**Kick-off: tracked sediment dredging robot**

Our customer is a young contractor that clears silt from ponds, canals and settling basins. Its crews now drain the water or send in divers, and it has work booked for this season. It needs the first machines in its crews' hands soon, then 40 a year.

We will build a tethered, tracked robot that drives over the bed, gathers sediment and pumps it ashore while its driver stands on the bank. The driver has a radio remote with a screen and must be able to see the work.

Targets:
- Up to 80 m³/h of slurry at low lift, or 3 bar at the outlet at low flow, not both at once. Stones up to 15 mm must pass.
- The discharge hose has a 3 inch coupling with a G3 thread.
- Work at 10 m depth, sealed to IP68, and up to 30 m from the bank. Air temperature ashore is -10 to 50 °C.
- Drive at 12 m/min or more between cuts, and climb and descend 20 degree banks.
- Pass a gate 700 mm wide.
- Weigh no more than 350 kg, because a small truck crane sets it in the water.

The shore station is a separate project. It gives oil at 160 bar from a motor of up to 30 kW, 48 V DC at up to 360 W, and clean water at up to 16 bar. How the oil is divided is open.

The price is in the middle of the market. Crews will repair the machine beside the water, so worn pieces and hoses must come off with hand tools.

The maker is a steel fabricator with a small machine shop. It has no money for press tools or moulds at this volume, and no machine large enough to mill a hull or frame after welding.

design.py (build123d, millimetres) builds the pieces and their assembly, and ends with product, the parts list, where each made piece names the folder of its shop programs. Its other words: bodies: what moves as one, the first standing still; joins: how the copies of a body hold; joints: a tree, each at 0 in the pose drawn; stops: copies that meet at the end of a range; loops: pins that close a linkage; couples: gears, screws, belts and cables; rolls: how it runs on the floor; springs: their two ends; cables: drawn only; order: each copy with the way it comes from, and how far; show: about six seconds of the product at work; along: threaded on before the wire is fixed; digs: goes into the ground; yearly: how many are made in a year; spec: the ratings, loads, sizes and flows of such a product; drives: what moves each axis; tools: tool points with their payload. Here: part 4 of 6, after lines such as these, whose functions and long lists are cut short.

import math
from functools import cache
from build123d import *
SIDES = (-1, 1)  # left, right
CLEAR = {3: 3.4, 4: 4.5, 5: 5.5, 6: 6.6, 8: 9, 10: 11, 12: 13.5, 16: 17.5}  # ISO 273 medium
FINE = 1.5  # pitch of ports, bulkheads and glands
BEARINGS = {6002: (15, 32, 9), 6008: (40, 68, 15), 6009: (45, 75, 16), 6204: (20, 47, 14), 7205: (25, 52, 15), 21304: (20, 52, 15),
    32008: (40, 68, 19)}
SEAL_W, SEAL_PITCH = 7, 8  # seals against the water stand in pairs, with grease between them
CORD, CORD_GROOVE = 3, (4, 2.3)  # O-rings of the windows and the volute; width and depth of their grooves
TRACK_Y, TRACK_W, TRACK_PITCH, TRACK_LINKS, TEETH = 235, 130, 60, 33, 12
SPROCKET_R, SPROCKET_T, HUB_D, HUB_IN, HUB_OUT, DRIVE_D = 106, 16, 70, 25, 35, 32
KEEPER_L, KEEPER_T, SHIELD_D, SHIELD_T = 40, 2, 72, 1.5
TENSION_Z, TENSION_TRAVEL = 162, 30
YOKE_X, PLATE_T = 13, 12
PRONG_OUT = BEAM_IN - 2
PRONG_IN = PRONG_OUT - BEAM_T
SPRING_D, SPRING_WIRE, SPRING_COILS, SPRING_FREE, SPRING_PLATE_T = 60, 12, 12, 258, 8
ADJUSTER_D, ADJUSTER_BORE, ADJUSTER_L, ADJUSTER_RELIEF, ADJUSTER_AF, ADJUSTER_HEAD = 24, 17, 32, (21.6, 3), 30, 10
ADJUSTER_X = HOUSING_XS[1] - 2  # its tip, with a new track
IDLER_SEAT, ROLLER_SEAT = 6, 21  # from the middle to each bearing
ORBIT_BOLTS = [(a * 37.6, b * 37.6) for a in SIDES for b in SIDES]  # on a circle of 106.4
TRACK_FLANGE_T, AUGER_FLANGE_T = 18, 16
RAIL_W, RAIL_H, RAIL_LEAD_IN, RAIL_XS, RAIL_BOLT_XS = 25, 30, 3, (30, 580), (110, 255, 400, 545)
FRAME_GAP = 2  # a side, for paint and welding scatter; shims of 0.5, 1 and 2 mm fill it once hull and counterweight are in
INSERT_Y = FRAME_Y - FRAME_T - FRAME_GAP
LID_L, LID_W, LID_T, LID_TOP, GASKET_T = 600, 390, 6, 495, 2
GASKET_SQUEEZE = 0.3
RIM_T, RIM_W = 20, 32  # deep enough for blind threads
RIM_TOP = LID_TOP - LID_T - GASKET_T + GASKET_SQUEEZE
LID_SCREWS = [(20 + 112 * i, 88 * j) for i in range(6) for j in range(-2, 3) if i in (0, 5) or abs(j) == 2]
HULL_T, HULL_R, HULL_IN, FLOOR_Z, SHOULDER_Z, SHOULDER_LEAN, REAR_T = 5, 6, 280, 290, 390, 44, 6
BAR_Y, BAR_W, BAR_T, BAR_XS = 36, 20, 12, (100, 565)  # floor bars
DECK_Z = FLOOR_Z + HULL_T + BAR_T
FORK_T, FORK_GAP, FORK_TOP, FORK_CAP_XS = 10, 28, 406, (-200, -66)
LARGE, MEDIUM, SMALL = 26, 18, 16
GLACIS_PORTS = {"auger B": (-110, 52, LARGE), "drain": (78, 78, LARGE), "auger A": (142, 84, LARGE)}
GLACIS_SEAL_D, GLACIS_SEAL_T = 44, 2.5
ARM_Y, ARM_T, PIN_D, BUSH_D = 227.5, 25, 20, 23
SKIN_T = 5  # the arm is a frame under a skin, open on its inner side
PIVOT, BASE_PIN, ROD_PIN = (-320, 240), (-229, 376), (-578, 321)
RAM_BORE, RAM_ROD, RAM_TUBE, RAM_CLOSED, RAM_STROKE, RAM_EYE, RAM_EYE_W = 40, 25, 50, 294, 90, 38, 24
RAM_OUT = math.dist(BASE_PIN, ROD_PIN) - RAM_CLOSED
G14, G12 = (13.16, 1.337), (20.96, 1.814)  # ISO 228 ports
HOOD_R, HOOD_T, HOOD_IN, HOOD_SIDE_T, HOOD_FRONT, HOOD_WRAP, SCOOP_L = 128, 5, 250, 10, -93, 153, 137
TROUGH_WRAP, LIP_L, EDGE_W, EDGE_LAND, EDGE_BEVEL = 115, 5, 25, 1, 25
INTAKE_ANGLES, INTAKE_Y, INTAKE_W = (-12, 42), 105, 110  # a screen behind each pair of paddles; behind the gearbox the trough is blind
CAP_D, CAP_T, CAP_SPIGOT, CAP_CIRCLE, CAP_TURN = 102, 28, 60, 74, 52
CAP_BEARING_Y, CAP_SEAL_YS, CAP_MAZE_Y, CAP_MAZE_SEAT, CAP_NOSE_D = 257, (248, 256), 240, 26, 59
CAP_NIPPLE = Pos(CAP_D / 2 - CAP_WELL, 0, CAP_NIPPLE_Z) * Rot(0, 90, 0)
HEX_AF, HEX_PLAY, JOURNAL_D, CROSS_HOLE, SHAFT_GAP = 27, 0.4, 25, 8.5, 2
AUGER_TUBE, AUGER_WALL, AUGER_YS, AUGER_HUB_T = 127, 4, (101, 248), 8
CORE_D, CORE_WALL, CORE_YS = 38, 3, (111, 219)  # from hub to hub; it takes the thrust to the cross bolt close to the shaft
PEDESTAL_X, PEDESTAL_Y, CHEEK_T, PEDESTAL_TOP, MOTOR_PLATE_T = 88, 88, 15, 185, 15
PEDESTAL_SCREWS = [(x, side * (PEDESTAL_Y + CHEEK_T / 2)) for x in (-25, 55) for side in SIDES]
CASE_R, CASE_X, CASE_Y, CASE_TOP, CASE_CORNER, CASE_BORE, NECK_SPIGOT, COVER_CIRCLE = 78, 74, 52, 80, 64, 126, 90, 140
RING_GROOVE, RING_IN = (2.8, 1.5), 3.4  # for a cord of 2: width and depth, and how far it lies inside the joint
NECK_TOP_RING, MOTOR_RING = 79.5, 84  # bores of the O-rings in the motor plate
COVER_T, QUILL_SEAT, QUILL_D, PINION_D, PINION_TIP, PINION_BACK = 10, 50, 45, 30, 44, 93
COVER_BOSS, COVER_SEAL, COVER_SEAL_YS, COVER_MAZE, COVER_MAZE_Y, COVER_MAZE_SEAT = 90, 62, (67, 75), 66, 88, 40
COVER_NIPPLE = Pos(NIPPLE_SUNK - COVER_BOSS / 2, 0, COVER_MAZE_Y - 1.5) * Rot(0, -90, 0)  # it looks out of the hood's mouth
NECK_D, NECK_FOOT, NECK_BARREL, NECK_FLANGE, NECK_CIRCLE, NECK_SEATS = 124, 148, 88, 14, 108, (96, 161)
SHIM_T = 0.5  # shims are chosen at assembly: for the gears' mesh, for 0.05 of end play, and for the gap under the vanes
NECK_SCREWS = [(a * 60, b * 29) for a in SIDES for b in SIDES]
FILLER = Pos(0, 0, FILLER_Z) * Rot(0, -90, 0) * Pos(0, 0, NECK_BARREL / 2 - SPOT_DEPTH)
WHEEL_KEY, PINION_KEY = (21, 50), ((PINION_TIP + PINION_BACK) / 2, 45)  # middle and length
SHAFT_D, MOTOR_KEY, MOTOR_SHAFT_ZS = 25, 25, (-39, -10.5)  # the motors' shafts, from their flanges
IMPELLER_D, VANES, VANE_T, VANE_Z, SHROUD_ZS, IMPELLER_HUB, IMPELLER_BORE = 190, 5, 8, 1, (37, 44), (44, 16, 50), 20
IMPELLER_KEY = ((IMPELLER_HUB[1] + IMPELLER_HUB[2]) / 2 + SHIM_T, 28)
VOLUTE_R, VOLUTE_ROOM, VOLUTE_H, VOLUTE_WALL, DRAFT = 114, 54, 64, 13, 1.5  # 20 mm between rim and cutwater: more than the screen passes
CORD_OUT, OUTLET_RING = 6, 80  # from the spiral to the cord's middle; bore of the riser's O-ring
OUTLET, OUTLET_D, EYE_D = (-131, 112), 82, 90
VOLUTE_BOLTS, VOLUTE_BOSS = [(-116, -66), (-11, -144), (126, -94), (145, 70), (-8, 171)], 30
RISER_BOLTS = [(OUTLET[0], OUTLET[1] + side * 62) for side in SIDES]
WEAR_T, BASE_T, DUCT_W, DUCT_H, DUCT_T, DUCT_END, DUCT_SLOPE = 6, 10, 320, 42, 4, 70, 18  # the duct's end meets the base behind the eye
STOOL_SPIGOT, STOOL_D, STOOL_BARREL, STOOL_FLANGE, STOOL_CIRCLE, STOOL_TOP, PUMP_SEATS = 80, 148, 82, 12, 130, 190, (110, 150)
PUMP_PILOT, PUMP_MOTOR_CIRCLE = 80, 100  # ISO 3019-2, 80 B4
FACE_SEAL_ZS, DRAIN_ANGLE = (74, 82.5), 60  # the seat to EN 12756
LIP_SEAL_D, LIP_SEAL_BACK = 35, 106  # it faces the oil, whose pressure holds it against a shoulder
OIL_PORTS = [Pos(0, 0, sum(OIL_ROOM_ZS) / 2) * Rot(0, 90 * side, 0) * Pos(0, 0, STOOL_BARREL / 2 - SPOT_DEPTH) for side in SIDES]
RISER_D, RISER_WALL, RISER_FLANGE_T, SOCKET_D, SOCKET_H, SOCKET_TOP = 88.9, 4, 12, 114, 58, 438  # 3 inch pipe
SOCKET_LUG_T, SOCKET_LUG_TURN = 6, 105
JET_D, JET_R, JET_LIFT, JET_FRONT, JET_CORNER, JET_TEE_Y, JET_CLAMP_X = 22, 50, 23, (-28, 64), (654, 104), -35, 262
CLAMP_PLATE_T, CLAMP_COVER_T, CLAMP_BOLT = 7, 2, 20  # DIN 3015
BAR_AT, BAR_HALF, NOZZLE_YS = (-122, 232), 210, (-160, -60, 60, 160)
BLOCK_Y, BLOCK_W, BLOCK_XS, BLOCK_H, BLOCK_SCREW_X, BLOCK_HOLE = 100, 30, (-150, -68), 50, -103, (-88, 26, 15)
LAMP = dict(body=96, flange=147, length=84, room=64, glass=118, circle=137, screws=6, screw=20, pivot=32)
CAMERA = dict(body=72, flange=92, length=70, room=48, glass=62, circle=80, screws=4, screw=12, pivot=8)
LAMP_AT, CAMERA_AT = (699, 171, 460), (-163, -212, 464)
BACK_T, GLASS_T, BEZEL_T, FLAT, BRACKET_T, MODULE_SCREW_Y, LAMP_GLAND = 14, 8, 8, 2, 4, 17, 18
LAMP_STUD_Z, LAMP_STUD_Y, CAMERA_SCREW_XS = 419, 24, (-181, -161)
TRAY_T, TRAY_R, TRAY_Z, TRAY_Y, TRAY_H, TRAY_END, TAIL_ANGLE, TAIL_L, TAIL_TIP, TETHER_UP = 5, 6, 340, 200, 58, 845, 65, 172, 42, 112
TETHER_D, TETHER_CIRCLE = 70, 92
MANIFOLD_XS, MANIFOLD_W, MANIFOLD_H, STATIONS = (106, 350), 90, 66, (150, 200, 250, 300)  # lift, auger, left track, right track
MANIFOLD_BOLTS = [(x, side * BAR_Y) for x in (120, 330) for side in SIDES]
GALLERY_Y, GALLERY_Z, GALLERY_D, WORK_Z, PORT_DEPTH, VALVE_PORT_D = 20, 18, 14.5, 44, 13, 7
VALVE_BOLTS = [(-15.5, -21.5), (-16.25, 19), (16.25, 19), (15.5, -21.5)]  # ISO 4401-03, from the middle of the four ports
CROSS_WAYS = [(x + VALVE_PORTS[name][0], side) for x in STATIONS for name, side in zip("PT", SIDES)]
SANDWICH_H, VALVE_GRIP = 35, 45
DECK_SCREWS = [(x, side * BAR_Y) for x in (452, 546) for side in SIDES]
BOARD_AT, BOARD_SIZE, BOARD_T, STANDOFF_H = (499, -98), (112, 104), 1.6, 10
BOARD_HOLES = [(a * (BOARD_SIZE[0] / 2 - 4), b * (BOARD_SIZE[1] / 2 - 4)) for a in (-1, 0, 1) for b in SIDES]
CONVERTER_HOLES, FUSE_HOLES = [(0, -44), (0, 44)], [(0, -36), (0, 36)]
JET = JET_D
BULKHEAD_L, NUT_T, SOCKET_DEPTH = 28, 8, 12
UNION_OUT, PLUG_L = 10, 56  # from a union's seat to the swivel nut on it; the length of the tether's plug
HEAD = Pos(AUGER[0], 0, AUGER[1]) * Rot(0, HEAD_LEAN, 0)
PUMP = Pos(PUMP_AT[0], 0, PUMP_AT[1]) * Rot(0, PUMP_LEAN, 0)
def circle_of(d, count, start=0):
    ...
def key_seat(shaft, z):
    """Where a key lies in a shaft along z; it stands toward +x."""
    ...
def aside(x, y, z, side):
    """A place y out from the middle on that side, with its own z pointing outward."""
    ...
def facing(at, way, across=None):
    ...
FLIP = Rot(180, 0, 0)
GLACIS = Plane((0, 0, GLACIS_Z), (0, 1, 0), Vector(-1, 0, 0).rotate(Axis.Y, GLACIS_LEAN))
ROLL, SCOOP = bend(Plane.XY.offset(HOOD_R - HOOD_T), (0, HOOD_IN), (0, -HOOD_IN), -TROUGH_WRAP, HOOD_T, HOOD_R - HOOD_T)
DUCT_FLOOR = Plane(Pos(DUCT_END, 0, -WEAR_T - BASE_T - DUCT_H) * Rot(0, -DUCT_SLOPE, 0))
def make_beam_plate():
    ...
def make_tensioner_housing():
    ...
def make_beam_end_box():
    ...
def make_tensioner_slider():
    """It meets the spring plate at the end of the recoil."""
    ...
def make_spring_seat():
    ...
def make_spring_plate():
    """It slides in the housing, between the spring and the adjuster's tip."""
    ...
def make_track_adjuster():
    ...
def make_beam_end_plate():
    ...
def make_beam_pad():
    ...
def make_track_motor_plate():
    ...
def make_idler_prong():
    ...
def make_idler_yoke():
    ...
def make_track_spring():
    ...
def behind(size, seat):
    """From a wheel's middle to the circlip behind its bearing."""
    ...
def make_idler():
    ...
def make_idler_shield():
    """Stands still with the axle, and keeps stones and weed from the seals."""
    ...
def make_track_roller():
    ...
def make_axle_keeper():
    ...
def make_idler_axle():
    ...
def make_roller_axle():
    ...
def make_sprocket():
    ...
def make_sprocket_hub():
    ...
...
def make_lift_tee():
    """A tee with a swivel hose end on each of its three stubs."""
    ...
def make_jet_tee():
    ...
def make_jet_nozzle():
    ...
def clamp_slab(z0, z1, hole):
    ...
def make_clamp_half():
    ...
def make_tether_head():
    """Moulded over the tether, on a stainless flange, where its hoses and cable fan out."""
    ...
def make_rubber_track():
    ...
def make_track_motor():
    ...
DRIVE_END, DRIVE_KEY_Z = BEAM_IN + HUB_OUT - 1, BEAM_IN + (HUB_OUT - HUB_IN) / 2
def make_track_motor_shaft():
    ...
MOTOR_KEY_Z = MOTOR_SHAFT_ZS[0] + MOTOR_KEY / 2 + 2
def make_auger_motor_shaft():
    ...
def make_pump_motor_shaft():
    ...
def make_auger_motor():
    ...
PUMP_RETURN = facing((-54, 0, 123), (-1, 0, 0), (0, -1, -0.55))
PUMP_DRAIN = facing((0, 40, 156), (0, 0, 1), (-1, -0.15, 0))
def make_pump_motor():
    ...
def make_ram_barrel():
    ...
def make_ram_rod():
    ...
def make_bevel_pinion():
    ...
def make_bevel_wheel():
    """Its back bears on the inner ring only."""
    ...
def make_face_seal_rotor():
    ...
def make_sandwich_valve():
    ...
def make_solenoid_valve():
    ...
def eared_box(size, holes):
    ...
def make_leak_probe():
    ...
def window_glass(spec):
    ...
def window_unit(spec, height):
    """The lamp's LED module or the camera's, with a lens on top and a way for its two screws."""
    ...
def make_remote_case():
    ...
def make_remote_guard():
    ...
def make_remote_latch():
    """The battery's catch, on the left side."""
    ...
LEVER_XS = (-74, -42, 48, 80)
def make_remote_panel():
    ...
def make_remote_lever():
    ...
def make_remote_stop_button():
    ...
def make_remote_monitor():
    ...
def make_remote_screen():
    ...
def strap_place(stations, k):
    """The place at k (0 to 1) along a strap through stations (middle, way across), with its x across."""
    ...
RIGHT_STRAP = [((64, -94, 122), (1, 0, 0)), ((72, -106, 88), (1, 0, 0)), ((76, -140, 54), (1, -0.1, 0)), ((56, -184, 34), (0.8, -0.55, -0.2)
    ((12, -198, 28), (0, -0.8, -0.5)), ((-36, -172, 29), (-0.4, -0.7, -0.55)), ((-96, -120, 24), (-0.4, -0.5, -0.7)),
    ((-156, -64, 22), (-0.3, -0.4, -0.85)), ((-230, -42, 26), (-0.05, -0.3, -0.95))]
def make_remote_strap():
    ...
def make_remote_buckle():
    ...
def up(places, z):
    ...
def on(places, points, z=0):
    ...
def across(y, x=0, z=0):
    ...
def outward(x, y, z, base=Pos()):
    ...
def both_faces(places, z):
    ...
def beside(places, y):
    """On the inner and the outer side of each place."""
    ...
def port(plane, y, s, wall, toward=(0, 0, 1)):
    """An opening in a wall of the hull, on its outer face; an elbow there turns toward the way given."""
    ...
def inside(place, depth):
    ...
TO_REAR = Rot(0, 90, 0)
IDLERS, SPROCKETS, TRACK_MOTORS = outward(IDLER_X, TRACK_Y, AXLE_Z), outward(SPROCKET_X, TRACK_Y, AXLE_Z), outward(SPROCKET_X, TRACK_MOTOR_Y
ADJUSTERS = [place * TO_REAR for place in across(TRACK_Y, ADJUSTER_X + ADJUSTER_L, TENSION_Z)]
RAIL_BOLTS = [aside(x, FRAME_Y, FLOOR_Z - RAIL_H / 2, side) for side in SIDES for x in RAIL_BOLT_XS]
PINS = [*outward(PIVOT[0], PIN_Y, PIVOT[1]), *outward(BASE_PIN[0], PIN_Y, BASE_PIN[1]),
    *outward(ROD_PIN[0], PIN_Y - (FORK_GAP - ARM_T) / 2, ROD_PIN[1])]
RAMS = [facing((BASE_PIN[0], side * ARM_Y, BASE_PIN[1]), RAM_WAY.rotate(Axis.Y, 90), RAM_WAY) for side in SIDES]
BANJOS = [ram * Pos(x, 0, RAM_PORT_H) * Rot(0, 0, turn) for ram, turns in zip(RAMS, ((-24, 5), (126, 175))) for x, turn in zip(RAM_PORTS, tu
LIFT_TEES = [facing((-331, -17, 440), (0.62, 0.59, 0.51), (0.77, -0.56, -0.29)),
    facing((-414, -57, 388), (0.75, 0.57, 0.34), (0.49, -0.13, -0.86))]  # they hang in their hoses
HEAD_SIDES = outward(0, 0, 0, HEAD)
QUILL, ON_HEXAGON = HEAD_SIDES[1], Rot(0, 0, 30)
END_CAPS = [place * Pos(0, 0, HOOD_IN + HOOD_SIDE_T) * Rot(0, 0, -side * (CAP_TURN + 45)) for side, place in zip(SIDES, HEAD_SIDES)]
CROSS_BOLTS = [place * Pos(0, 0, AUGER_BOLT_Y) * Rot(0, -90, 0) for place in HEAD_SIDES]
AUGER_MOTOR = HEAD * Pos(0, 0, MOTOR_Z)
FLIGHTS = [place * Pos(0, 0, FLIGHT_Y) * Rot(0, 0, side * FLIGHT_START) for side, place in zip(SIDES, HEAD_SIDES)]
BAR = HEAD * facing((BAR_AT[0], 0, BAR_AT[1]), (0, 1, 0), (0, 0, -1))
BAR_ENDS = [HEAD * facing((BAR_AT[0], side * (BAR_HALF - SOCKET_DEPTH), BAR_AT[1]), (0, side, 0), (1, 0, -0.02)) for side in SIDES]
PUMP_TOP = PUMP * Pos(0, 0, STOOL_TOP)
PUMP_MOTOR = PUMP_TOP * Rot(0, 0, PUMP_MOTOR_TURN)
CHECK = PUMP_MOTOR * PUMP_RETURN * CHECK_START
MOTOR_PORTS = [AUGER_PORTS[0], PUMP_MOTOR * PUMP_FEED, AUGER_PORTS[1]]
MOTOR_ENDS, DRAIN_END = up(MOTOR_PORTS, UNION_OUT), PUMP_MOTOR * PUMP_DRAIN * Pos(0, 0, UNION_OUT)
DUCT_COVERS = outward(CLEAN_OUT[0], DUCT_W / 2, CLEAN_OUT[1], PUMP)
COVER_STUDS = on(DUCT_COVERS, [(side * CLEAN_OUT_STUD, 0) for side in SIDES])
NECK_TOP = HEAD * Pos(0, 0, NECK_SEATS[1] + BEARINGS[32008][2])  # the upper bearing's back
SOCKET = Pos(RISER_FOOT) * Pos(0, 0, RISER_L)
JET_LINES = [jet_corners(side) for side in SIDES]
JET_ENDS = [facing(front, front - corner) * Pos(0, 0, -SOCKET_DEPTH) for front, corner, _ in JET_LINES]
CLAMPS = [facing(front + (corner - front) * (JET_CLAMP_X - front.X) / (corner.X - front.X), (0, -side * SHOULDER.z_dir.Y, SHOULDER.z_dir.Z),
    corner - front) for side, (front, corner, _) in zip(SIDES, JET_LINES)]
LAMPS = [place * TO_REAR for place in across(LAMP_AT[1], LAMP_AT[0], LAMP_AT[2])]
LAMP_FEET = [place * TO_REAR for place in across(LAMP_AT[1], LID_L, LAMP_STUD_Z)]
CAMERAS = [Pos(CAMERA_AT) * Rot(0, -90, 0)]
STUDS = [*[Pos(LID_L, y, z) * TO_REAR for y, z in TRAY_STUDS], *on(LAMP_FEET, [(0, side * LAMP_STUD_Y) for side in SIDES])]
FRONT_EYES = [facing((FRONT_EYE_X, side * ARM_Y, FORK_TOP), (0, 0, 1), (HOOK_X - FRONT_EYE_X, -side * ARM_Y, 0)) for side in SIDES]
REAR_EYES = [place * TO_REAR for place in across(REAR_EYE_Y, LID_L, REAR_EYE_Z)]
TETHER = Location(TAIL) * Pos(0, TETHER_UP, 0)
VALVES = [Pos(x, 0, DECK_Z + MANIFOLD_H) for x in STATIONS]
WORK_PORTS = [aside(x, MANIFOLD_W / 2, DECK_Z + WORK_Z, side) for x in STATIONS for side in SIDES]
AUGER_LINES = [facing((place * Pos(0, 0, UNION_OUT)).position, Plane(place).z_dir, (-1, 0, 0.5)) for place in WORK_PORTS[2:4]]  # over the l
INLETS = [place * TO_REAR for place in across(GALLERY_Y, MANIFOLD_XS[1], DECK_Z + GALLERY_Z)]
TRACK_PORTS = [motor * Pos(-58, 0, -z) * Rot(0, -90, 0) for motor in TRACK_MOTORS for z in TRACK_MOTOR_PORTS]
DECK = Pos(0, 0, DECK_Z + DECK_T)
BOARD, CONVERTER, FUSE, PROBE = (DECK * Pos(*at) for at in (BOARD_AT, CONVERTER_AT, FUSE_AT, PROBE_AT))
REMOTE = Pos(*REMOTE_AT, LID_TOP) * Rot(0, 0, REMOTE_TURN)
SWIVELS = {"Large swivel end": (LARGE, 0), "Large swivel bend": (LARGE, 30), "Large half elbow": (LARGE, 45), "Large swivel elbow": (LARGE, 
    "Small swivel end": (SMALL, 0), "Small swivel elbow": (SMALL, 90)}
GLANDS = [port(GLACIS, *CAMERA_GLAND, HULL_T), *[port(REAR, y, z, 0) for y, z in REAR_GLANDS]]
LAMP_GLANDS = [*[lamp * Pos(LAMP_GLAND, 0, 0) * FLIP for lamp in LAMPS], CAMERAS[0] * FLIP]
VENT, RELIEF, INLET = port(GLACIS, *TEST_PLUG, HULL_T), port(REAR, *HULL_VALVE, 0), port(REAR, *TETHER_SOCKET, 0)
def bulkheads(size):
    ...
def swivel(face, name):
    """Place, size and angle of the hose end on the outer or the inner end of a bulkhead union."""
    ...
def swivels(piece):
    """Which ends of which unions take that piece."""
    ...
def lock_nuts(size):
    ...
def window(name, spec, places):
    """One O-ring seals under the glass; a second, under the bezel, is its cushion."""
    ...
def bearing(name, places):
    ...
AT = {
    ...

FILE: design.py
    "Track spring": [place * TO_REAR for place in across(TRACK_Y, YOKE_X + PLATE_T, TENSION_Z)],
    "Spring plate": across(TRACK_Y, ADJUSTER_X - SPRING_PLATE_T, TENSION_Z),
    "Track adjuster": ADJUSTERS,
    "Tension nut": up(ADJUSTERS, ADJUSTER_HEAD),
    "Idler": IDLERS,
    "Idler axle": IDLERS,
    **bearing("Idler bearing", both_faces(IDLERS, IDLER_SEAT)),
    "Idler circlip": both_faces(IDLERS, behind(6204, IDLER_SEAT)[0] + 0.05),
    "Idler seal": [place for idler in IDLERS for z in behind(6204, IDLER_SEAT)[1:] for place in both_faces([idler], z)],
    "Idler shield": both_faces(IDLERS, PRONG_IN - SHIELD_T),
    "Idler washer": both_faces(IDLERS, PRONG_OUT),
    "Idler bolt": both_faces(IDLERS, PRONG_OUT + 2),
    "Track motor": TRACK_MOTORS,
    "Track motor shaft": TRACK_MOTORS,
    "Track motor screw": [inside(place, TRACK_FLANGE_T) for place in on(TRACK_MOTORS, ORBIT_BOLTS)],
    "Track motor hose end": TRACK_PORTS,
    "Sprocket key": [motor * key_seat(DRIVE_D, DRIVE_KEY_Z) for motor in TRACK_MOTORS],
    "Sprocket hub": SPROCKETS,
    "Sprocket": SPROCKETS,
    "Sprocket washer": up(SPROCKETS, HUB_OUT),
    "Sprocket bolt": up(SPROCKETS, HUB_OUT + 4),
    "Rubber track": across(TRACK_Y),
    # Hull
    "Hull floor": [Pos(0, 0, FLOOR_Z)],
    "Floor bar": across(BAR_Y, 0, FLOOR_Z + HULL_T),
    "Hull rail": across(INSERT_Y - RAIL_W / 2, 0, FLOOR_Z - RAIL_H / 2),
    **{name: [Pos()] for name in ("Hull rear wall", "Hull nose", "Hull side left", "Hull side right", "Rear tray", "Jet tube left",
        "Jet tube right")},
    "Hull rim": [Pos(0, 0, RIM_TOP - RIM_T)],
    "Fork plate": beside(across(ARM_Y), (FORK_GAP + FORK_T) / 2),
    "Fork cap": across(ARM_Y, 0, FORK_TOP),
    "Weld stud": STUDS,
    "Stud nut": [*up(STUDS[:4], TRAY_T), *up(STUDS[4:], BRACKET_T)],
    "Rail shim": across(INSERT_Y + FRAME_GAP / 2),
    "Rail washer": RAIL_BOLTS,
    "Rail screw": up(RAIL_BOLTS, 2),
    "Lid gasket": [Pos(0, 0, RIM_TOP - GASKET_SQUEEZE / 2)],
    "Lid": [Pos(0, 0, LID_TOP - LID_T)],
    "Lid screw": on([Pos()], LID_SCREWS, LID_TOP),
    "Eye boss": REAR_EYES,
    "Lifting eye": REAR_EYES,
    "Front lifting eye": FRONT_EYES,
    "Tether head": [TETHER],
    "Tether screw": on([TETHER], circle_of(TETHER_CIRCLE, 3, 90), TRAY_T),
    "Glacis seal": [port(GLACIS, y, s, HULL_T) for y, s, _ in GLACIS_PORTS.values()],
    "Large bulkhead union": bulkheads(LARGE),
    "Small bulkhead union": bulkheads(SMALL),
    "Large lock nut": [*lock_nuts(LARGE), inside(RELIEF, REAR_T)],
    "Small lock nut": [*lock_nuts(SMALL), *[inside(place, HULL_T) for place in (VENT, GLANDS[0])],
        *[inside(place, REAR_T) for place in (*GLANDS[1:], INLET)]],
    **{piece: [swivel(*where)[0] for where in swivels(piece)] for piece in SWIVELS},
    "Cable gland": [*GLANDS, *LAMP_GLANDS],
    "Vent plug": [VENT],
    "Hull relief valve": [RELIEF],
    "Tether socket": [INLET],
    "Tether plug": up([INLET], UNION_OUT),
    # Valves and electrics
    "Manifold": [Pos(0, 0, DECK_Z)],
    "Manifold screw": on([Pos()], MANIFOLD_BOLTS, DECK_Z + 50),
    "Screw plug": [*[place * Rot(0, -90, 0) for place in across(GALLERY_Y, MANIFOLD_XS[0], DECK_Z + GALLERY_Z)], inside(HEAD, CASE_R)],
    "Manifold plug": [aside(x, MANIFOLD_W / 2, DECK_Z + GALLERY_Z, side) for x, side in CROSS_WAYS],
    "Manifold hose end": [*WORK_PORTS[:2], *WORK_PORTS[4:]],
    "Manifold inlet end": INLETS,
    "Manifold adapter": WORK_PORTS[2:4],
    "Manifold elbow": AUGER_LINES,
    "Counterbalance valve": [VALVES[0], *VALVES[2:]],
    "Relief valve": [VALVES[1]],
    "Directional valve": up(VALVES[:1], SANDWICH_H),
    "Proportional valve": up(VALVES[1:], SANDWICH_H),
    "Valve screw": on(VALVES, VALVE_BOLTS, SANDWICH_H + VALVE_GRIP),
    "Electrics tray": [Pos(0, 0, DECK_Z)],
    "Tray screw": on([DECK], DECK_SCREWS),
    "Standoff": on([BOARD], BOARD_HOLES),
    "Driver board": up([BOARD], STANDOFF_H),
    "Board screw": on([BOARD], BOARD_HOLES, STANDOFF_H + BOARD_T),
    "Converter": [CONVERTER],
    "Fuse box": [FUSE],
    "Unit screw": [*on([CONVERTER], CONVERTER_HOLES, 3), *on([FUSE], FUSE_HOLES, 3)],
    "Leak probe": [PROBE],
    # Lift
    "Lift arm": across(ARM_Y - SKIN_T / 2),
    "Arm skin": across(ARM_Y + (ARM_T - SKIN_T) / 2),
    "Arm bush": outward(PIVOT[0], ARM_Y - ARM_T / 2, PIVOT[1]),
    "Outer lug": across(ARM_Y + (ARM_T + FORK_T) / 2),
    "Inner lug": across(ARM_Y + ARM_T / 2 - FORK_GAP - FORK_T / 2),
    "Pivot pin": PINS,
    "Pivot washer": PINS[:2],
    "Pin washer": PINS[2:],
    "Pin bolt": [*up(PINS[:2], 1.5), *up(PINS[2:], 2.5)],
    "Lift cylinder": RAMS,
    "Lift cylinder rod": [ram * Pos(RAM_OUT, 0, 0) for ram in RAMS],
    "Banjo": BANJOS,
    "Lift tee": LIFT_TEES,
    # Head
    **{name: [HEAD] for name in ("Hood shell", "Gear case", "Gear neck", "Pinion shaft", "Bevel pinion")},
    "Intake screen": [HEAD * place for place in across(INTAKE_Y)],
    "Hood side": [HEAD * place for place in across(HOOD_IN + HOOD_SIDE_T / 2)],
    "Cutting edge": [HEAD * Location(SCOOP) * Pos(HOOD_IN, LIP_L, HOOD_T) * Rot(0, 180, 0)],
    "Pedestal cheek": [HEAD * place for place in across(PEDESTAL_Y + CHEEK_T / 2)],
    "Pedestal front": [HEAD * Pos(HOOD_T / 2 - PEDESTAL_X, 0, 0)],
    "Pedestal back": [HEAD * Pos(PEDESTAL_X - HOOD_T / 2, 0, 0)],
    "Motor plate": up([HEAD], PEDESTAL_TOP),
    "Motor plate screw": on([AUGER_MOTOR], PEDESTAL_SCREWS),
    "Neck top screw": on([AUGER_MOTOR], circle_of(NECK_CIRCLE, 4), -8.5),
    "Neck foot screw": on([HEAD], NECK_SCREWS, CASE_TOP + NECK_FLANGE),
    "Gear cover": HEAD_SIDES,
    "Cover O-ring": up(HEAD_SIDES, CASE_Y - RING_IN),
    "Neck O-ring": up([HEAD], CASE_TOP - RING_IN),
    "Neck top O-ring": up([HEAD], PEDESTAL_TOP + RING_IN),
    "Auger motor O-ring": up([AUGER_MOTOR], -RING_GROOVE[1] / 2),
    "Cover screw": on(HEAD_SIDES, circle_of(COVER_CIRCLE, 4, 45), CASE_Y + COVER_T),
    "Cover seal": [place * Pos(0, 0, y) * turn for place in HEAD_SIDES
        for y, turn in zip(COVER_SEAL_YS, (Pos(0, 0, SEAL_W) * FLIP, Pos()))],  # one faces the oil, one the grease in the labyrinth
    "Cover labyrinth ring": up(HEAD_SIDES, COVER_MAZE_Y),
    **bearing("Wheel bearing", up(HEAD_SIDES, QUILL_SEAT)),
    "Hollow shaft": [QUILL],
    "Bevel wheel": [QUILL],
    "Wheel key": [QUILL * key_seat(QUILL_D, WHEEL_KEY[0])],
    **bearing("Pinion bearing", [HEAD * Pos(0, 0, NECK_SEATS[0]), NECK_TOP * FLIP]),
    "Pinion shim": [NECK_TOP],
    "Pinion circlip": up([NECK_TOP], SHIM_T + 0.05),
    "Mesh shim": up([HEAD], PINION_BACK),
    "Pinion key": [HEAD * key_seat(PINION_D, PINION_KEY[0])],
    "Pinion washer": [inside(HEAD, SHIM_T - PINION_TIP)],
    "Pinion bolt": [inside(HEAD, SHIM_T + 1.5 - PINION_TIP)],
    "Small key": [PUMP * key_seat(IMPELLER_BORE, IMPELLER_KEY[0])],
    "Motor key": [PUMP_TOP * key_seat(SHAFT_D, MOTOR_KEY_Z)],
    "Auger motor": [AUGER_MOTOR],
    "Auger motor shaft": [AUGER_MOTOR],
    "Auger motor bolt": on([AUGER_MOTOR], ORBIT_BOLTS, AUGER_FLANGE_T),
    "Motor adapter": MOTOR_PORTS,
    "Motor elbow": MOTOR_ENDS[:2],
    "Motor half elbow": MOTOR_ENDS[2:],
    "Auger shaft": [place * ON_HEXAGON for place in HEAD_SIDES],
    "Auger tube": up(HEAD_SIDES, AUGER_YS[0]),
    "Auger hub": [place * Pos(0, 0, y) * ON_HEXAGON for place in HEAD_SIDES for y in (CORE_YS[0] - AUGER_HUB_T, CORE_YS[1])],
    "Auger core": up(HEAD_SIDES, CORE_YS[0]),
    "Right hand flight": FLIGHTS[:1],
    "Left hand flight": FLIGHTS[1:],
    "Auger paddle": [place * Rot(0, 0, turn) for place in HEAD_SIDES for turn in (90, -90)],
    "Cross bolt": up(CROSS_BOLTS, AUGER_TUBE / 2),
    "Cross nut": [inside(place, AUGER_TUBE / 2) for place in CROSS_BOLTS],
    "Auger end cap": END_CAPS,
    "End cap screw": on(END_CAPS, circle_of(CAP_CIRCLE, 4, 45), 10),
    **bearing("Auger bearing", up(HEAD_SIDES, CAP_BEARING_Y)),
    "Auger seal": [inside(place, -y) for place in HEAD_SIDES for y in CAP_SEAL_YS],
    "Cap labyrinth ring": [inside(place, -CAP_MAZE_Y) for place in HEAD_SIDES],
    "Grease nipple": [*[place * COVER_NIPPLE for place in HEAD_SIDES], *[place * CAP_NIPPLE for place in END_CAPS]],
    "Spray bar": [BAR],
    "Spray bar block": [AUGER_MOTOR * place for place in across(BLOCK_Y)],
    "Block screw": on([AUGER_MOTOR], [(BLOCK_SCREW_X, side * BLOCK_Y) for side in SIDES], BLOCK_H - 10),
    "Bar set screw": [HEAD * place * Rot(0, -90, 0) for place in across(BLOCK_Y, BAR_AT[0] - JET_D / 2 - 16, BAR_AT[1])],
    "Jet nozzle": [BAR * Pos(0, 0, y) * TO_REAR * Pos(0, 0, JET_D / 2) for y in NOZZLE_YS],
    "Jet elbow": BAR_ENDS,
    # Pump
    **{name: [PUMP] for name in ("Pump base", "Suction duct", "Wear plate", "Volute", "Impeller", "Pump shaft", "Pump housing", "Face seal")},
    "Duct end": [PUMP * Location(DUCT_FLOOR)],
    "Cover stud": COVER_STUDS,
    "Duct cover": DUCT_COVERS,
    "Cover nut": up(COVER_STUDS, DUCT_T),
    "Volute O-ring": up([PUMP], CORD_GROOVE[1] / 2),
    "Riser O-ring": on([PUMP], [OUTLET], VOLUTE_H - CORD_GROOVE[1] / 2),
    "Housing O-ring": up([PUMP], VOLUTE_H - RING_IN),
    "Volute washer": [*on([PUMP], VOLUTE_BOLTS, VOLUTE_H), *on([PUMP], RISER_BOLTS, VOLUTE_H + RISER_FLANGE_T)],
    "Volute screw": on([PUMP], VOLUTE_BOLTS, VOLUTE_H + 2),
    "Riser screw": on([PUMP], RISER_BOLTS, VOLUTE_H + RISER_FLANGE_T + 2),
    "Housing screw": on([PUMP], circle_of(STOOL_CIRCLE, 4, 45), VOLUTE_H + STOOL_FLANGE),
    "Face seal seat": up([PUMP], FACE_SEAL_ZS[0]),
    "Pump lip seal": [inside(PUMP, -LIP_SEAL_BACK)],
    **bearing("Thrust bearing", [PUMP * Pos(0, 0, PUMP_SEATS[0] + k * BEARINGS[7205][2]) for k in range(2)]),
    **bearing("Pump bearing", up([PUMP], PUMP_SEATS[1])),
    "Pump circlip": up([PUMP], PUMP_SEATS[1] + BEARINGS[6008][2] + 0.1),
    "Impeller shim": up([PUMP], IMPELLER_HUB[2]),
    "Impeller washer": [inside(PUMP, -IMPELLER_HUB[1])],
    "Impeller bolt": [inside(PUMP, 2 - IMPELLER_HUB[1])],
    "Oil plug": [HEAD * FILLER, *[PUMP * place for place in OIL_PORTS]],
    "Pump motor O-ring": up([PUMP_TOP], -RING_IN),
    "Pump motor": [PUMP_MOTOR],
    "Pump motor shaft": [PUMP_TOP],
    "Pump motor screw": on([PUMP_MOTOR], circle_of(PUMP_MOTOR_CIRCLE, 4, 45), 12),
    "Drain adapter": [PUMP_MOTOR * PUMP_DRAIN],
    "Drain elbow": [DRAIN_END],
    "Check valve elbow": [PUMP_MOTOR * PUMP_RETURN],
    "Check valve": [CHECK],
    "Check valve hose end": up([CHECK], CHECK_L),
    "Riser flange": on([PUMP], [OUTLET], VOLUTE_H),
    "Riser pipe": [Pos(RISER_FOOT)],
    "Hose socket": [SOCKET],
    "Socket lug": [SOCKET * Rot(0, 0, SOCKET_LUG_TURN) * Pos(0, 0, SOCKET_H - 14 - SOCKET_LUG_T)],
    # Jet water, lamps, camera and remote
    "Jet tee": [facing((JET_CORNER[0], JET_TEE_Y, JET_LINES[0][2].Z), (0, 1, 0), (1, 0, 0))],
    "Jet hose end": JET_ENDS,
    "Clamp plate": up(CLAMPS, -JET_LIFT),
    "Clamp half": both_faces(CLAMPS, 0),
    "Clamp cover": up(CLAMPS, JET_LIFT - CLAMP_PLATE_T),
    "Clamp bolt": on(CLAMPS, [(0, side * CLAMP_BOLT) for side in SIDES], JET_LIFT - CLAMP_PLATE_T + CLAMP_COVER_T),
    **window("Lamp", LAMP, LAMPS),
    **window("Camera", CAMERA, CAMERAS),
    "Lamp bracket": LAMP_FEET,
    "Camera bracket": [Pos(CAMERA_AT[0] - CAMERA["pivot"], CAMERA_AT[1], FORK_TOP)],
    "Camera bracket screw": [Pos(x, -ARM_Y, FORK_TOP + BRACKET_T) for x in CAMERA_SCREW_XS],
    **{name: [REMOTE] for name in ("Remote case", "Remote panel", "Remote monitor", "Remote screen", "Remote strap", "Remote latch")},
    "Remote guard": [REMOTE * Pos(side * 119, 0, 0) for side in SIDES],
    "Remote lever": on([REMOTE], [(x, -8) for x in LEVER_XS], 114),
    "Remote stop button": on([REMOTE], [(2, 38)], 114),
    "Remote buckle": [REMOTE * strap_place(RIGHT_STRAP, 0.62)],
}


def copies(name, piece):
    return [place * piece for place in AT[name]]


if __name__ == "__main__":
    assembly = Compound(children=[
        *copies("Frame side", make_frame_side()),  # Frame side
        *copies("Cross tube", make_cross_tube()),  # Cross tube
        *copies("Counterweight", make_counterweight()),  # Counterweight
        *copies("Weight shim", make_weight_shim()),  # Weight shim
        *copies("Weight washer", ring(13, 24, 2.5)),  # Weight washer
        *copies("Weight screw", cap_screw(12, 30)),  # Weight screw
        *copies("Beam plate", make_beam_plate()),  # Beam plate
        *copies("Tensioner housing", make_tensioner_housing()),  # Tensioner housing
        *copies("Spring seat", make_spring_seat()),  # Spring seat
        *copies("Beam end box", make_beam_end_box()),  # Beam end box
        *copies("Beam end plate", make_beam_end_plate()),  # Beam end plate
        *copies("Track motor plate", make_track_motor_plate()),  # Track motor plate
        *copies("Beam pad", make_beam_pad()),  # Beam pad
        *copies("Pad washer", ring(13, 24, 2.5)),  # Pad washer
        *copies("Pad screw", cap_screw(12, 25)),  # Pad screw
        *copies("Track roller", make_track_roller()),  # Track roller
        *copies("Roller axle", make_roller_axle()),  # Roller axle
        *copies("Roller bearing inner ring", inner_ring(6002)),  # Roller bearing inner ring
        *copies("Roller bearing outer ring", outer_ring(6002)),  # Roller bearing outer ring
        *copies("Roller circlip", circlip(32)),  # Roller circlip
        *copies("Roller seal", lip_seal(15, 32)),  # Roller seal
        *copies("Axle keeper", make_axle_keeper()),  # Axle keeper
        *copies("Roller washer", ring(8.4, 16, 1.6)),  # Roller washer
        *copies("Roller bolt", hex_bolt(8, 25)),  # Roller bolt
        *copies("Idler yoke", make_idler_yoke()),  # Idler yoke
        *copies("Tensioner slider", make_tensioner_slider()),  # Tensioner slider
        *copies("Idler prong", make_idler_prong()),  # Idler prong
        *copies("Tension rod", make_tension_rod()),  # Tension rod
        *copies("Jam nut", nut(16, 24, 8)),  # Jam nut
        *copies("Track spring", make_track_spring()),  # Track spring
        *copies("Spring plate", make_spring_plate()),  # Spring plate
        *copies("Track adjuster", make_track_adjuster()),  # Track adjuster
        *copies("Tension nut", nut(16, 24, 14.8, 4.8)),  # Tension nut
        *copies("Idler", make_idler()),  # Idler
        *copies("Idler axle", make_idler_axle()),  # Idler axle
        *copies("Idler bearing inner ring", inner_ring(6204)),  # Idler bearing inner ring
        *copies("Idler bearing outer ring", outer_ring(6204)),  # Idler bearing outer ring
        *copies("Idler circlip", circlip(47)),  # Idler circlip
        *copies("Idler seal", lip_seal(20, 47)),  # Idler seal
        *copies("Idler shield", make_idler_shield()),  # Idler shield
        *copies("Idler washer", ring(10.5, 20, 2)),  # Idler washer
        *copies("Idler bolt", hex_bolt(10, 25)),  # Idler bolt
        *copies("Track motor", make_track_motor()),  # Track motor
        *copies("Track motor shaft", make_track_motor_shaft()),  # Track motor shaft
        *copies("Track motor screw", cap_screw(12, 30)),  # Track motor screw
        *copies("Track motor hose end", hose_end(SMALL, (SMALL, 11))),  # Track motor hose end
        *copies("Sprocket key", key(DRIVE_D, 50)),  # Sprocket key
        *copies("Sprocket hub", make_sprocket_hub()),  # Sprocket hub
        *copies("Sprocket", make_sprocket()),  # Sprocket
        *copies("Sprocket washer", ring(13.5, 44, 4)),  # Sprocket washer
        *copies("Sprocket bolt", hex_bolt(12, 25)),  # Sprocket bolt
        *copies("Rubber track", make_rubber_track()),  # Rubber track
        *copies("Hull floor", make_hull_floor()),  # Hull floor
        *copies("Floor bar", make_floor_bar()),  # Floor bar
        *copies("Hull rail", make_hull_rail()),  # Hull rail
        *copies("Hull rear wall", make_hull_rear_wall()),  # Hull rear wall
        *copies("Hull nose", make_hull_nose()),  # Hull nose
        *copies("Hull side left", make_hull_side_left()),  # Hull side left
        *copies("Hull side right", make_hull_side_right()),  # Hull side right
        *copies("Rear tray", make_rear_tray()),  # Rear tray
        *copies("Jet tube left", make_jet_tube_left()),  # Jet tube left
        *copies("Jet tube right", make_jet_tube_right()),  # Jet tube right
        *copies("Hull rim", make_hull_rim()),  # Hull rim
        *copies("Fork plate", make_fork_plate()),  # Fork plate
        *copies("Fork cap", make_fork_cap()),  # Fork cap
        *copies("Weld stud", make_weld_stud()),  # Weld stud
        *copies("Stud nut", nut(8, 13, 6.8)),  # Stud nut
        *copies("Rail shim", make_rail_shim()),  # Rail shim
        *copies("Rail washer", ring(10.5, 20, 2)),  # Rail washer
        *copies("Rail screw", cap_screw(10, 30)),  # Rail screw
        *copies("Lid gasket", make_lid_gasket()),  # Lid gasket
        *copies("Lid", make_lid()),  # Lid
        *copies("Lid screw", button_screw(16)),  # Lid screw
        *copies("Eye boss", make_eye_boss()),  # Eye boss
        *copies("Lifting eye", lifting_eye(16)),  # Lifting eye
        *copies("Front lifting eye", lifting_eye(12)),  # Front lifting eye
        *copies("Tether head", make_tether_head()),  # Tether head
        *copies("Tether screw", cap_screw(6, 12)),  # Tether screw
        *copies("Glacis seal", ring(LARGE + 0.5, GLACIS_SEAL_D, GLACIS_SEAL_T)),  # Glacis seal
        *copies("Large bulkhead union", union(LARGE, (LARGE, BULKHEAD_L))),  # Large bulkhead union
        *copies("Small bulkhead union", union(SMALL, (SMALL, BULKHEAD_L))),  # Small bulkhead union
        *copies("Large lock nut", nut(LARGE, 32, NUT_T)),  # Large lock nut
        *copies("Small lock nut", nut(SMALL, 24, NUT_T)),  # Small lock nut
        *copies("Large swivel end", hose_end(LARGE)),  # Large swivel end

        *copies("Large swivel bend", hose_end(LARGE, None, 30)),  # Large swivel bend
        *copies("Large half elbow", hose_end(LARGE, None, 45)),  # Large half elbow
        *copies("Large swivel elbow", hose_end(LARGE, None, 90)),  # Large swivel elbow
        *copies("Small swivel end", hose_end(SMALL)),  # Small swivel end
        *copies("Small swivel elbow", hose_end(SMALL, None, 90)),  # Small swivel elbow
        *copies("Cable gland", make_cable_gland()),  # Cable gland
        *copies("Vent plug", make_vent_plug()),  # Vent plug
        *copies("Hull relief valve", make_hull_valve()),  # Hull relief valve
        *copies("Tether socket", make_tether_socket()),  # Tether socket
        *copies("Tether plug", make_tether_plug()),  # Tether plug
        *copies("Manifold", make_manifold()),  # Manifold
        *copies("Manifold screw", cap_screw(8, 60)),  # Manifold screw
        *copies("Screw plug", plug(SMALL, 11, 21, 8)),  # Screw plug
        *copies("Manifold plug", plug(10, 8, 14, 5)),  # Manifold plug
        *copies("Manifold hose end", hose_end(SMALL, (SMALL, 11))),  # Manifold hose end
        *copies("Manifold inlet end", hose_end(MEDIUM, (MEDIUM, 12))),  # Manifold inlet end
        *copies("Manifold adapter", union(SMALL, (SMALL, 12))),  # Manifold adapter
        *copies("Manifold elbow", hose_end(SMALL, None, 90)),  # Manifold elbow
        *copies("Counterbalance valve", make_sandwich_valve()),  # Counterbalance valve
        *copies("Relief valve", make_sandwich_valve()),  # Relief valve
        *copies("Directional valve", make_solenoid_valve()),  # Directional valve
        *copies("Proportional valve", make_solenoid_valve()),  # Proportional valve
        *copies("Valve screw", cap_screw(5, 90)),  # Valve screw
        *copies("Electrics tray", make_electrics_tray()),  # Electrics tray
        *copies("Tray screw", cap_screw(6, 12)),  # Tray screw
        *copies("Standoff", make_standoff()),  # Standoff
        *copies("Driver board", make_driver_board()),  # Driver board
        *copies("Board screw", cap_screw(3, 6)),  # Board screw
        *copies("Converter", eared_box((60, 74, 30), CONVERTER_HOLES)),  # Converter
        *copies("Fuse box", eared_box((30, 56, 28), FUSE_HOLES)),  # Fuse box
        *copies("Unit screw", cap_screw(4, 8)),  # Unit screw
        *copies("Leak probe", make_leak_probe()),  # Leak probe
        *copies("Lift arm", make_lift_arm()),  # Lift arm
        *copies("Arm skin", make_arm_skin()),  # Arm skin
        *copies("Arm bush", ring(PIN_D, BUSH_D, ARM_T, 0.3)),  # Arm bush
        *copies("Outer lug", make_outer_lug()),  # Outer lug
        *copies("Inner lug", make_inner_lug()),  # Inner lug
        *copies("Pivot pin", make_pivot_pin()),  # Pivot pin
        *copies("Pivot washer", ring(10.5, 40, 1.5)),  # Pivot washer
        *copies("Pin washer", ring(10.5, 30, 2.5)),  # Pin washer
        *copies("Pin bolt", hex_bolt(10, 20)),  # Pin bolt
        *copies("Lift cylinder", make_ram_barrel()),  # Lift cylinder
        *copies("Lift cylinder rod", make_ram_rod()),  # Lift cylinder rod
        *copies("Banjo", make_banjo()),  # Banjo
        *copies("Lift tee", make_lift_tee()),  # Lift tee
        *copies("Hood shell", make_hood_shell()),  # Hood shell
        *copies("Intake screen", make_intake_screen()),  # Intake screen
        *copies("Gear case", make_gear_case()),  # Gear case
        *copies("Gear neck", make_gear_neck()),  # Gear neck
        *copies("Pinion shaft", make_pinion_shaft()),  # Pinion shaft
        *copies("Bevel pinion", make_bevel_pinion()),  # Bevel pinion
        *copies("Hood side", make_hood_side()),  # Hood side
        *copies("Cutting edge", make_cutting_edge()),  # Cutting edge
        *copies("Pedestal cheek", make_pedestal_cheek()),  # Pedestal cheek
        *copies("Pedestal front", make_pedestal_front()),  # Pedestal front
        *copies("Pedestal back", make_pedestal_back()),  # Pedestal back
        *copies("Motor plate", make_motor_plate()),  # Motor plate
        *copies("Motor plate screw", cap_screw(8, 30)),  # Motor plate screw
        *copies("Neck top screw", cap_screw(8, 20)),  # Neck top screw
        *copies("Neck foot screw", cap_screw(8, 30)),  # Neck foot screw
        *copies("Gear cover", make_gear_cover()),  # Gear cover
        *copies("Cover O-ring", o_ring(CASE_BORE - 3, 2)),  # Cover O-ring
        *copies("Neck O-ring", o_ring(NECK_SPIGOT - 3, 2)),  # Neck O-ring
        *copies("Neck top O-ring", o_ring(NECK_TOP_RING, 2)),  # Neck top O-ring
        *copies("Auger motor O-ring", o_ring(MOTOR_RING, 2)),  # Auger motor O-ring
        *copies("Cover screw", cap_screw(6, 20)),  # Cover screw
        *copies("Cover seal", lip_seal(QUILL_D, COVER_SEAL)),  # Cover seal
        *copies("Cover labyrinth ring", make_cover_labyrinth_ring()),  # Cover labyrinth ring
        *copies("Wheel bearing inner ring", inner_ring(6009)),  # Wheel bearing inner ring
        *copies("Wheel bearing outer ring", outer_ring(6009)),  # Wheel bearing outer ring
        *copies("Hollow shaft", make_hollow_shaft()),  # Hollow shaft
        *copies("Bevel wheel", make_bevel_wheel()),  # Bevel wheel
        *copies("Wheel key", key(QUILL_D, WHEEL_KEY[1])),  # Wheel key
        *copies("Pinion bearing inner ring", make_pinion_bearing_inner_ring()),  # Pinion bearing inner ring
        *copies("Pinion bearing outer ring", make_pinion_bearing_outer_ring()),  # Pinion bearing outer ring
        *copies("Pinion shim", ring(56, 68, SHIM_T)),  # Pinion shim
        *copies("Pinion circlip", circlip(68)),  # Pinion circlip
        *copies("Mesh shim", ring(PINION_D, 42, SHIM_T)),  # Mesh shim
        *copies("Pinion key", key(PINION_D, PINION_KEY[1])),  # Pinion key
        *copies("Pinion washer", ring(10.5, 40, 1.5)),  # Pinion washer
        *copies("Pinion bolt", hex_bolt(10, 20)),  # Pinion bolt
        *copies("Small key", key(IMPELLER_BORE, IMPELLER_KEY[1])),  # Small key
        *copies("Motor key", key(SHAFT_D, MOTOR_KEY)),  # Motor key
        *copies("Auger motor", make_auger_motor()),  # Auger motor
        *copies("Auger motor shaft", make_auger_motor_shaft()),  # Auger motor shaft
        *copies("Auger motor bolt", hex_bolt(10, 30)),  # Auger motor bolt
        *copies("Motor adapter", union(LARGE, (G12[0], 14))),  # Motor adapter
        *copies("Motor elbow", hose_end(LARGE, None, 90)),  # Motor elbow
        *copies("Motor half elbow", hose_end(LARGE, None, 45)),  # Motor half elbow
        *copies("Auger shaft", make_auger_shaft()),  # Auger shaft
        *copies("Auger tube", make_auger_tube()),  # Auger tube
        *copies("Auger hub", make_auger_hub()),  # Auger hub
        *copies("Auger core", make_auger_core()),  # Auger core
        *copies("Right hand flight", make_right_hand_flight()),  # Right hand flight
        *copies("Left hand flight", make_left_hand_flight()),  # Left hand flight
        *copies("Auger paddle", make_auger_paddle()),  # Auger paddle
        *copies("Cross bolt", cap_screw(8, 140)),  # Cross bolt
        *copies("Cross nut", nut(8, 13, 6.8, 2.4)),  # Cross nut
        *copies("Auger end cap", make_auger_end_cap()),  # Auger end cap
        *copies("End cap screw", cap_screw(10, 20)),  # End cap screw
        *copies("Auger bearing inner ring", inner_ring(21304)),  # Auger bearing inner ring
        *copies("Auger bearing outer ring", outer_ring(21304)),  # Auger bearing outer ring
        *copies("Auger seal", lip_seal(JOURNAL_D, BEARINGS[21304][1])),  # Auger seal
        *copies("Cap labyrinth ring", make_cap_labyrinth_ring()),  # Cap labyrinth ring
        *copies("Grease nipple", make_grease_nipple()),  # Grease nipple
        *copies("Spray bar", make_spray_bar()),  # Spray bar
        *copies("Spray bar block", make_spray_bar_block()),  # Spray bar block
        *copies("Block screw", cap_screw(8, 55)),  # Block screw
        *copies("Bar set screw", set_screw(8, 16)),  # Bar set screw
        *copies("Jet nozzle", make_jet_nozzle()),  # Jet nozzle
        *copies("Jet elbow", hose_end(JET, None, 90)),  # Jet elbow
        *copies("Pump base", make_pump_base()),  # Pump base
        *copies("Suction duct", make_suction_duct()),  # Suction duct
        *copies("Wear plate", make_wear_plate()),  # Wear plate
        *copies("Volute", make_volute()),  # Volute
        *copies("Impeller", make_impeller()),  # Impeller
        *copies("Pump shaft", make_pump_shaft()),  # Pump shaft
        *copies("Pump housing", make_pump_housing()),  # Pump housing
        *copies("Face seal", make_face_seal_rotor()),  # Face seal
        *copies("Duct end", make_duct_end()),  # Duct end
        *copies("Cover stud", make_weld_stud()),  # Cover stud
        *copies("Duct cover", make_duct_cover()),  # Duct cover
        *copies("Cover nut", nut(8, 13, 6.8)),  # Cover nut
        *copies("Volute O-ring", make_volute_o_ring()),  # Volute O-ring
        *copies("Riser O-ring", o_ring(OUTLET_RING, CORD)),  # Riser O-ring
        *copies("Housing O-ring", o_ring(STOOL_SPIGOT - 3, 2)),  # Housing O-ring
        *copies("Volute washer", ring(10.5, 20, 2)),  # Volute washer
        *copies("Volute screw", cap_screw(10, 80)),  # Volute screw
        *copies("Riser screw", cap_screw(10, 100)),  # Riser screw
        *copies("Housing screw", cap_screw(8, 20)),  # Housing screw
        *copies("Face seal seat", ring(27, 40, FACE_SEAL_ZS[1] - FACE_SEAL_ZS[0], 0.5)),  # Face seal seat
        *copies("Pump lip seal", lip_seal(SHAFT_D, LIP_SEAL_D)),  # Pump lip seal
        *copies("Thrust bearing inner ring", inner_ring(7205)),  # Thrust bearing inner ring
        *copies("Thrust bearing outer ring", outer_ring(7205)),  # Thrust bearing outer ring
        *copies("Pump bearing inner ring", inner_ring(6008)),  # Pump bearing inner ring
        *copies("Pump bearing outer ring", outer_ring(6008)),  # Pump bearing outer ring
        *copies("Pump circlip", circlip(68)),  # Pump circlip
        *copies("Impeller shim", ring(IMPELLER_BORE, 40, SHIM_T)),  # Impeller shim
        *copies("Impeller washer", ring(8.4, 24, 2)),  # Impeller washer
        *copies("Impeller bolt", hex_bolt(8, 16)),  # Impeller bolt
        *copies("Oil plug", plug(10, 8, 14, 5)),  # Oil plug
        *copies("Pump motor O-ring", o_ring(PUMP_PILOT - 1, 2)),  # Pump motor O-ring
        *copies("Pump motor", make_pump_motor()),  # Pump motor
        *copies("Pump motor shaft", make_pump_motor_shaft()),  # Pump motor shaft
        *copies("Pump motor screw", cap_screw(8, 25)),  # Pump motor screw
        *copies("Drain adapter", union(SMALL, (SMALL, 12))),  # Drain adapter
        *copies("Drain elbow", hose_end(SMALL, None, DRAIN_ANGLE)),  # Drain elbow
        *copies("Check valve elbow", make_check_valve_elbow()),  # Check valve elbow
        *copies("Check valve", make_check_valve()),  # Check valve
        *copies("Check valve hose end", hose_end(LARGE, (G12[0], 14))),  # Check valve hose end
        *copies("Riser flange", make_riser_flange()),  # Riser flange
        *copies("Riser pipe", make_riser_pipe()),  # Riser pipe
        *copies("Hose socket", make_hose_socket()),  # Hose socket
        *copies("Socket lug", make_socket_lug()),  # Socket lug
        *copies("Jet tee", make_jet_tee()),  # Jet tee
        *copies("Jet hose end", hose_end(JET)),  # Jet hose end
        *copies("Clamp plate", clamp_slab(0, CLAMP_PLATE_T, 6)),  # Clamp plate
        *copies("Clamp half", make_clamp_half()),  # Clamp half
        *copies("Clamp cover", clamp_slab(0, CLAMP_COVER_T, CLEAR[6])),  # Clamp cover
        *copies("Clamp bolt", hex_bolt(6, 40)),  # Clamp bolt
        *copies("Lamp housing", make_lamp_housing()),  # Lamp housing
        *copies("Lamp module", window_unit(LAMP, 58)),  # Lamp module
        *copies("Lamp module screw", cap_screw(4, 10)),  # Lamp module screw
        *copies("Lamp O-ring", o_ring(window_ring(LAMP), CORD)),  # Lamp O-ring
        *copies("Lamp glass", window_glass(LAMP)),  # Lamp glass
        *copies("Lamp bezel", make_lamp_bezel()),  # Lamp bezel
        *copies("Lamp bezel screw", cap_screw(4, LAMP["screw"])),  # Lamp bezel screw
        *copies("Lamp pivot screw", cap_screw(5, 10)),  # Lamp pivot screw
        *copies("Camera housing", make_camera_housing()),  # Camera housing
        *copies("Camera module", window_unit(CAMERA, 44)),  # Camera module
        *copies("Camera module screw", cap_screw(4, 10)),  # Camera module screw
        *copies("Camera O-ring", o_ring(window_ring(CAMERA), CORD)),  # Camera O-ring
        *copies("Camera glass", window_glass(CAMERA)),  # Camera glass
        *copies("Camera bezel", make_camera_bezel()),  # Camera bezel
        *copies("Camera bezel screw", cap_screw(4, CAMERA["screw"])),  # Camera bezel screw
        *copies("Camera pivot screw", cap_screw(5, 10)),  # Camera pivot screw
        *copies("Lamp bracket", make_lamp_bracket()),  # Lamp bracket
        *copies("Camera bracket", make_camera_bracket()),  # Camera bracket
        *copies("Camera bracket screw", cap_screw(6, 20)),  # Camera bracket screw
        *copies("Remote case", make_remote_case()),  # Remote case
        *copies("Remote panel", make_remote_panel()),  # Remote panel
        *copies("Remote monitor", make_remote_monitor()),  # Remote monitor
        *copies("Remote screen", make_remote_screen()),  # Remote screen
        *copies("Remote strap", make_remote_strap()),  # Remote strap
        *copies("Remote latch", make_remote_latch()),  # Remote latch
        *copies("Remote guard", make_remote_guard()),  # Remote guard
        *copies("Remote lever", make_remote_lever()),  # Remote lever
        *copies("Remote stop button", make_remote_stop_button()),  # Remote stop button
        *copies("Remote buckle", make_remote_buckle()),  # Remote buckle
    ])


# ---------------------------------------------------------------- the product's lists

SILVER, GREY, ZINC, STAINLESS, BLACK = "#c4c8cd paint", "#70757a paint", "zinc steel", "stainless steel", "black paint"
S235, S355, C45, V2A, ALUMINIUM = "mild steel S235", "structural steel S355", "steel C45", "stainless steel 304", "aluminium 6061-T6"
NAMES = ("left", "right")
X, Y, Z = Vector(1, 0, 0), Vector(0, 1, 0), Vector(0, 0, 1)


def xyz(v):
    return [round(c, 4) for c in Vector(v)]


def z_of(place):
    return Plane(place).z_dir


def every(*names, share=0, of=1):
    """The copies of those pieces, or one of several equal shares of them."""
    return [f"{name}-{k + 1}" for name in names for k in range(len(AT[name]) * share // of, len(AT[name]) * (share + 1) // of)]


def half(k, *names):
    return every(*names, share=k, of=2)


def place_of(copy):
    name, k = copy.rsplit("-", 1)
    return AT[name][int(k) - 1]


def made(material, finish, *names):
    return {name: {"folder": name.lower().replace(" ", "_"), "material": material, "finish": finish} for name in names}


def standard(finish, **sizes):
    return {name.replace("_", " "): {"bought": size, "finish": finish} for name, size in sizes.items()}


def unit(name, grams, finish=ZINC, material=None, threads=()):
    return {"bought": name, "grams": grams, "finish": finish, "material": material or ("zinc plated steel" if finish == ZINC else "steel"),
        **({"threads": list(threads)} if threads else {})}


def thread(d, pitch, length, place=Pos(), male=False):
    """It runs from the place down its z."""
    return {"male": male, "d": d, "pitch": pitch, "from": xyz(place.position), "to": xyz((place * Pos(0, 0, -length)).position)}


def stud(d, length, pitch=FINE):
    return [thread(d, pitch, length, male=True)]


def socket(d, length):
    return [thread(d, FINE, length, FLIP)]


def bearing_rings(name, size, grams, kind="deep groove ball bearing {} 2RS"):
    sold_as = (kind + ", {} x {} x {}").format(size, *BEARINGS[size])
    return {f"{name} {ring} ring": unit(sold_as, grams / 2, "steel", "bearing steel") for ring in ("inner", "outer")}


def nitrile_ring(bore, cord):
    return {"bought": f"ORING {bore:g}x{cord}", "material": "rubber NBR"}


def seal(d, outside):
    return unit(f"short-lipped pressure shaft seal {d} x {outside} x {SEAL_W}, NBR, 5 bar, stainless spring", round(outside**2 / 150), "black rubber",
        "rubber NBR")


def union_threads(d, length, pitch, size):
    return [*stud(d, length, pitch), thread(size, FINE, UNION_OUT + SOCKET_DEPTH - NUT_T, Pos(0, 0, UNION_OUT + SOCKET_DEPTH), True)]


def window_parts(name, spec, module, grams):
    return {
        **made(ALUMINIUM, "polished aluminium", f"{name} housing", f"{name} bezel"),
        **made(S235, BLACK, f"{name} bracket"),
        f"{name} module": unit(module, grams, "white plastic" if spec is LAMP else "black plastic", "aluminium"),
        f"{name} glass": unit(f"toughened glass disc {spec['glass']} x {GLASS_T}", round(spec["glass"] ** 2 / 64), "clear", "glass"),
        f"{name} O-ring": nitrile_ring(window_ring(spec), CORD),
        **{f"{name} {screw} screw": {"bought": f"ISO4762 {size}", "finish": STAINLESS}
            for screw, size in (("module", "M4x10"), ("bezel", f"M4x{spec['screw']}"), ("pivot", "M5x10 with thread lock"))},
    }


TRACK_MOTOR = "orbital hydraulic motor 200 cm3, 160 bar, 400 N m, 32 mm keyed shaft"
AUGER_DRIVE = "orbital hydraulic motor 100 cm3, 160 bar, 220 N m, 1 inch shaft with SAE 6B splines"
PUMP_DRIVE = "axial piston hydraulic motor 23 cm3, 160 bar, 55 N m, 25 mm keyed shaft"
CYLINDER = f"double-acting hydraulic cylinder 40/25 x {RAM_STROKE}, 160 bar"
FACE_SEAL = "mechanical face seal 25 mm, silicon carbide, NBR bellows"
PIPE_CLAMP = "tube clamp DIN 3015, 22 mm, with weld plate and cover"
RADIO_REMOTE = "radio remote with four levers, stop button, 7 inch monitor and neck strap"

pieces = {
    **made(S235, SILVER, "Frame side", "Cross tube", "Counterweight", "Beam plate", "Tensioner housing", "Spring seat", "Beam end box",
        "Beam end plate", "Track motor plate", "Beam pad", "Idler yoke", "Idler prong", "Floor bar", "Hull rail", "Hull rim", "Fork cap", "Eye boss",
        "Hood shell", "Hood side", "Pedestal cheek", "Pedestal front", "Pedestal back", "Pump base", "Riser flange", "Riser pipe", "Hose socket",
        "Socket lug"),
    **made(S355, SILVER, "Hull floor", "Hull rear wall", "Hull nose", "Hull side left", "Hull side right", "Lid", "Rear tray", "Fork plate",
        "Lift arm", "Arm skin", "Outer lug", "Inner lug", "Suction duct", "Duct end", "Duct cover"),
    **made(S355, GREY, "Sprocket hub", "Auger tube", "Auger hub", "Auger core", "Left hand flight", "Right hand flight", "Auger paddle"),
    **made("wear steel 450 HB", GREY, "Sprocket"),
    **made("wear steel 450 HB", SILVER, "Cutting edge"),
    **made(S235, BLACK, "Tensioner slider", "Spring plate", "Axle keeper"),
    **made(C45, "#38423c paint", "Idler", "Track roller"),
    **made(C45, SILVER, "Pump housing"),
    **made(ALUMINIUM, SILVER, "Gear case", "Gear cover", "Gear neck", "Motor plate", "Auger end cap"),  # light, for they hang far ahead of the tracks
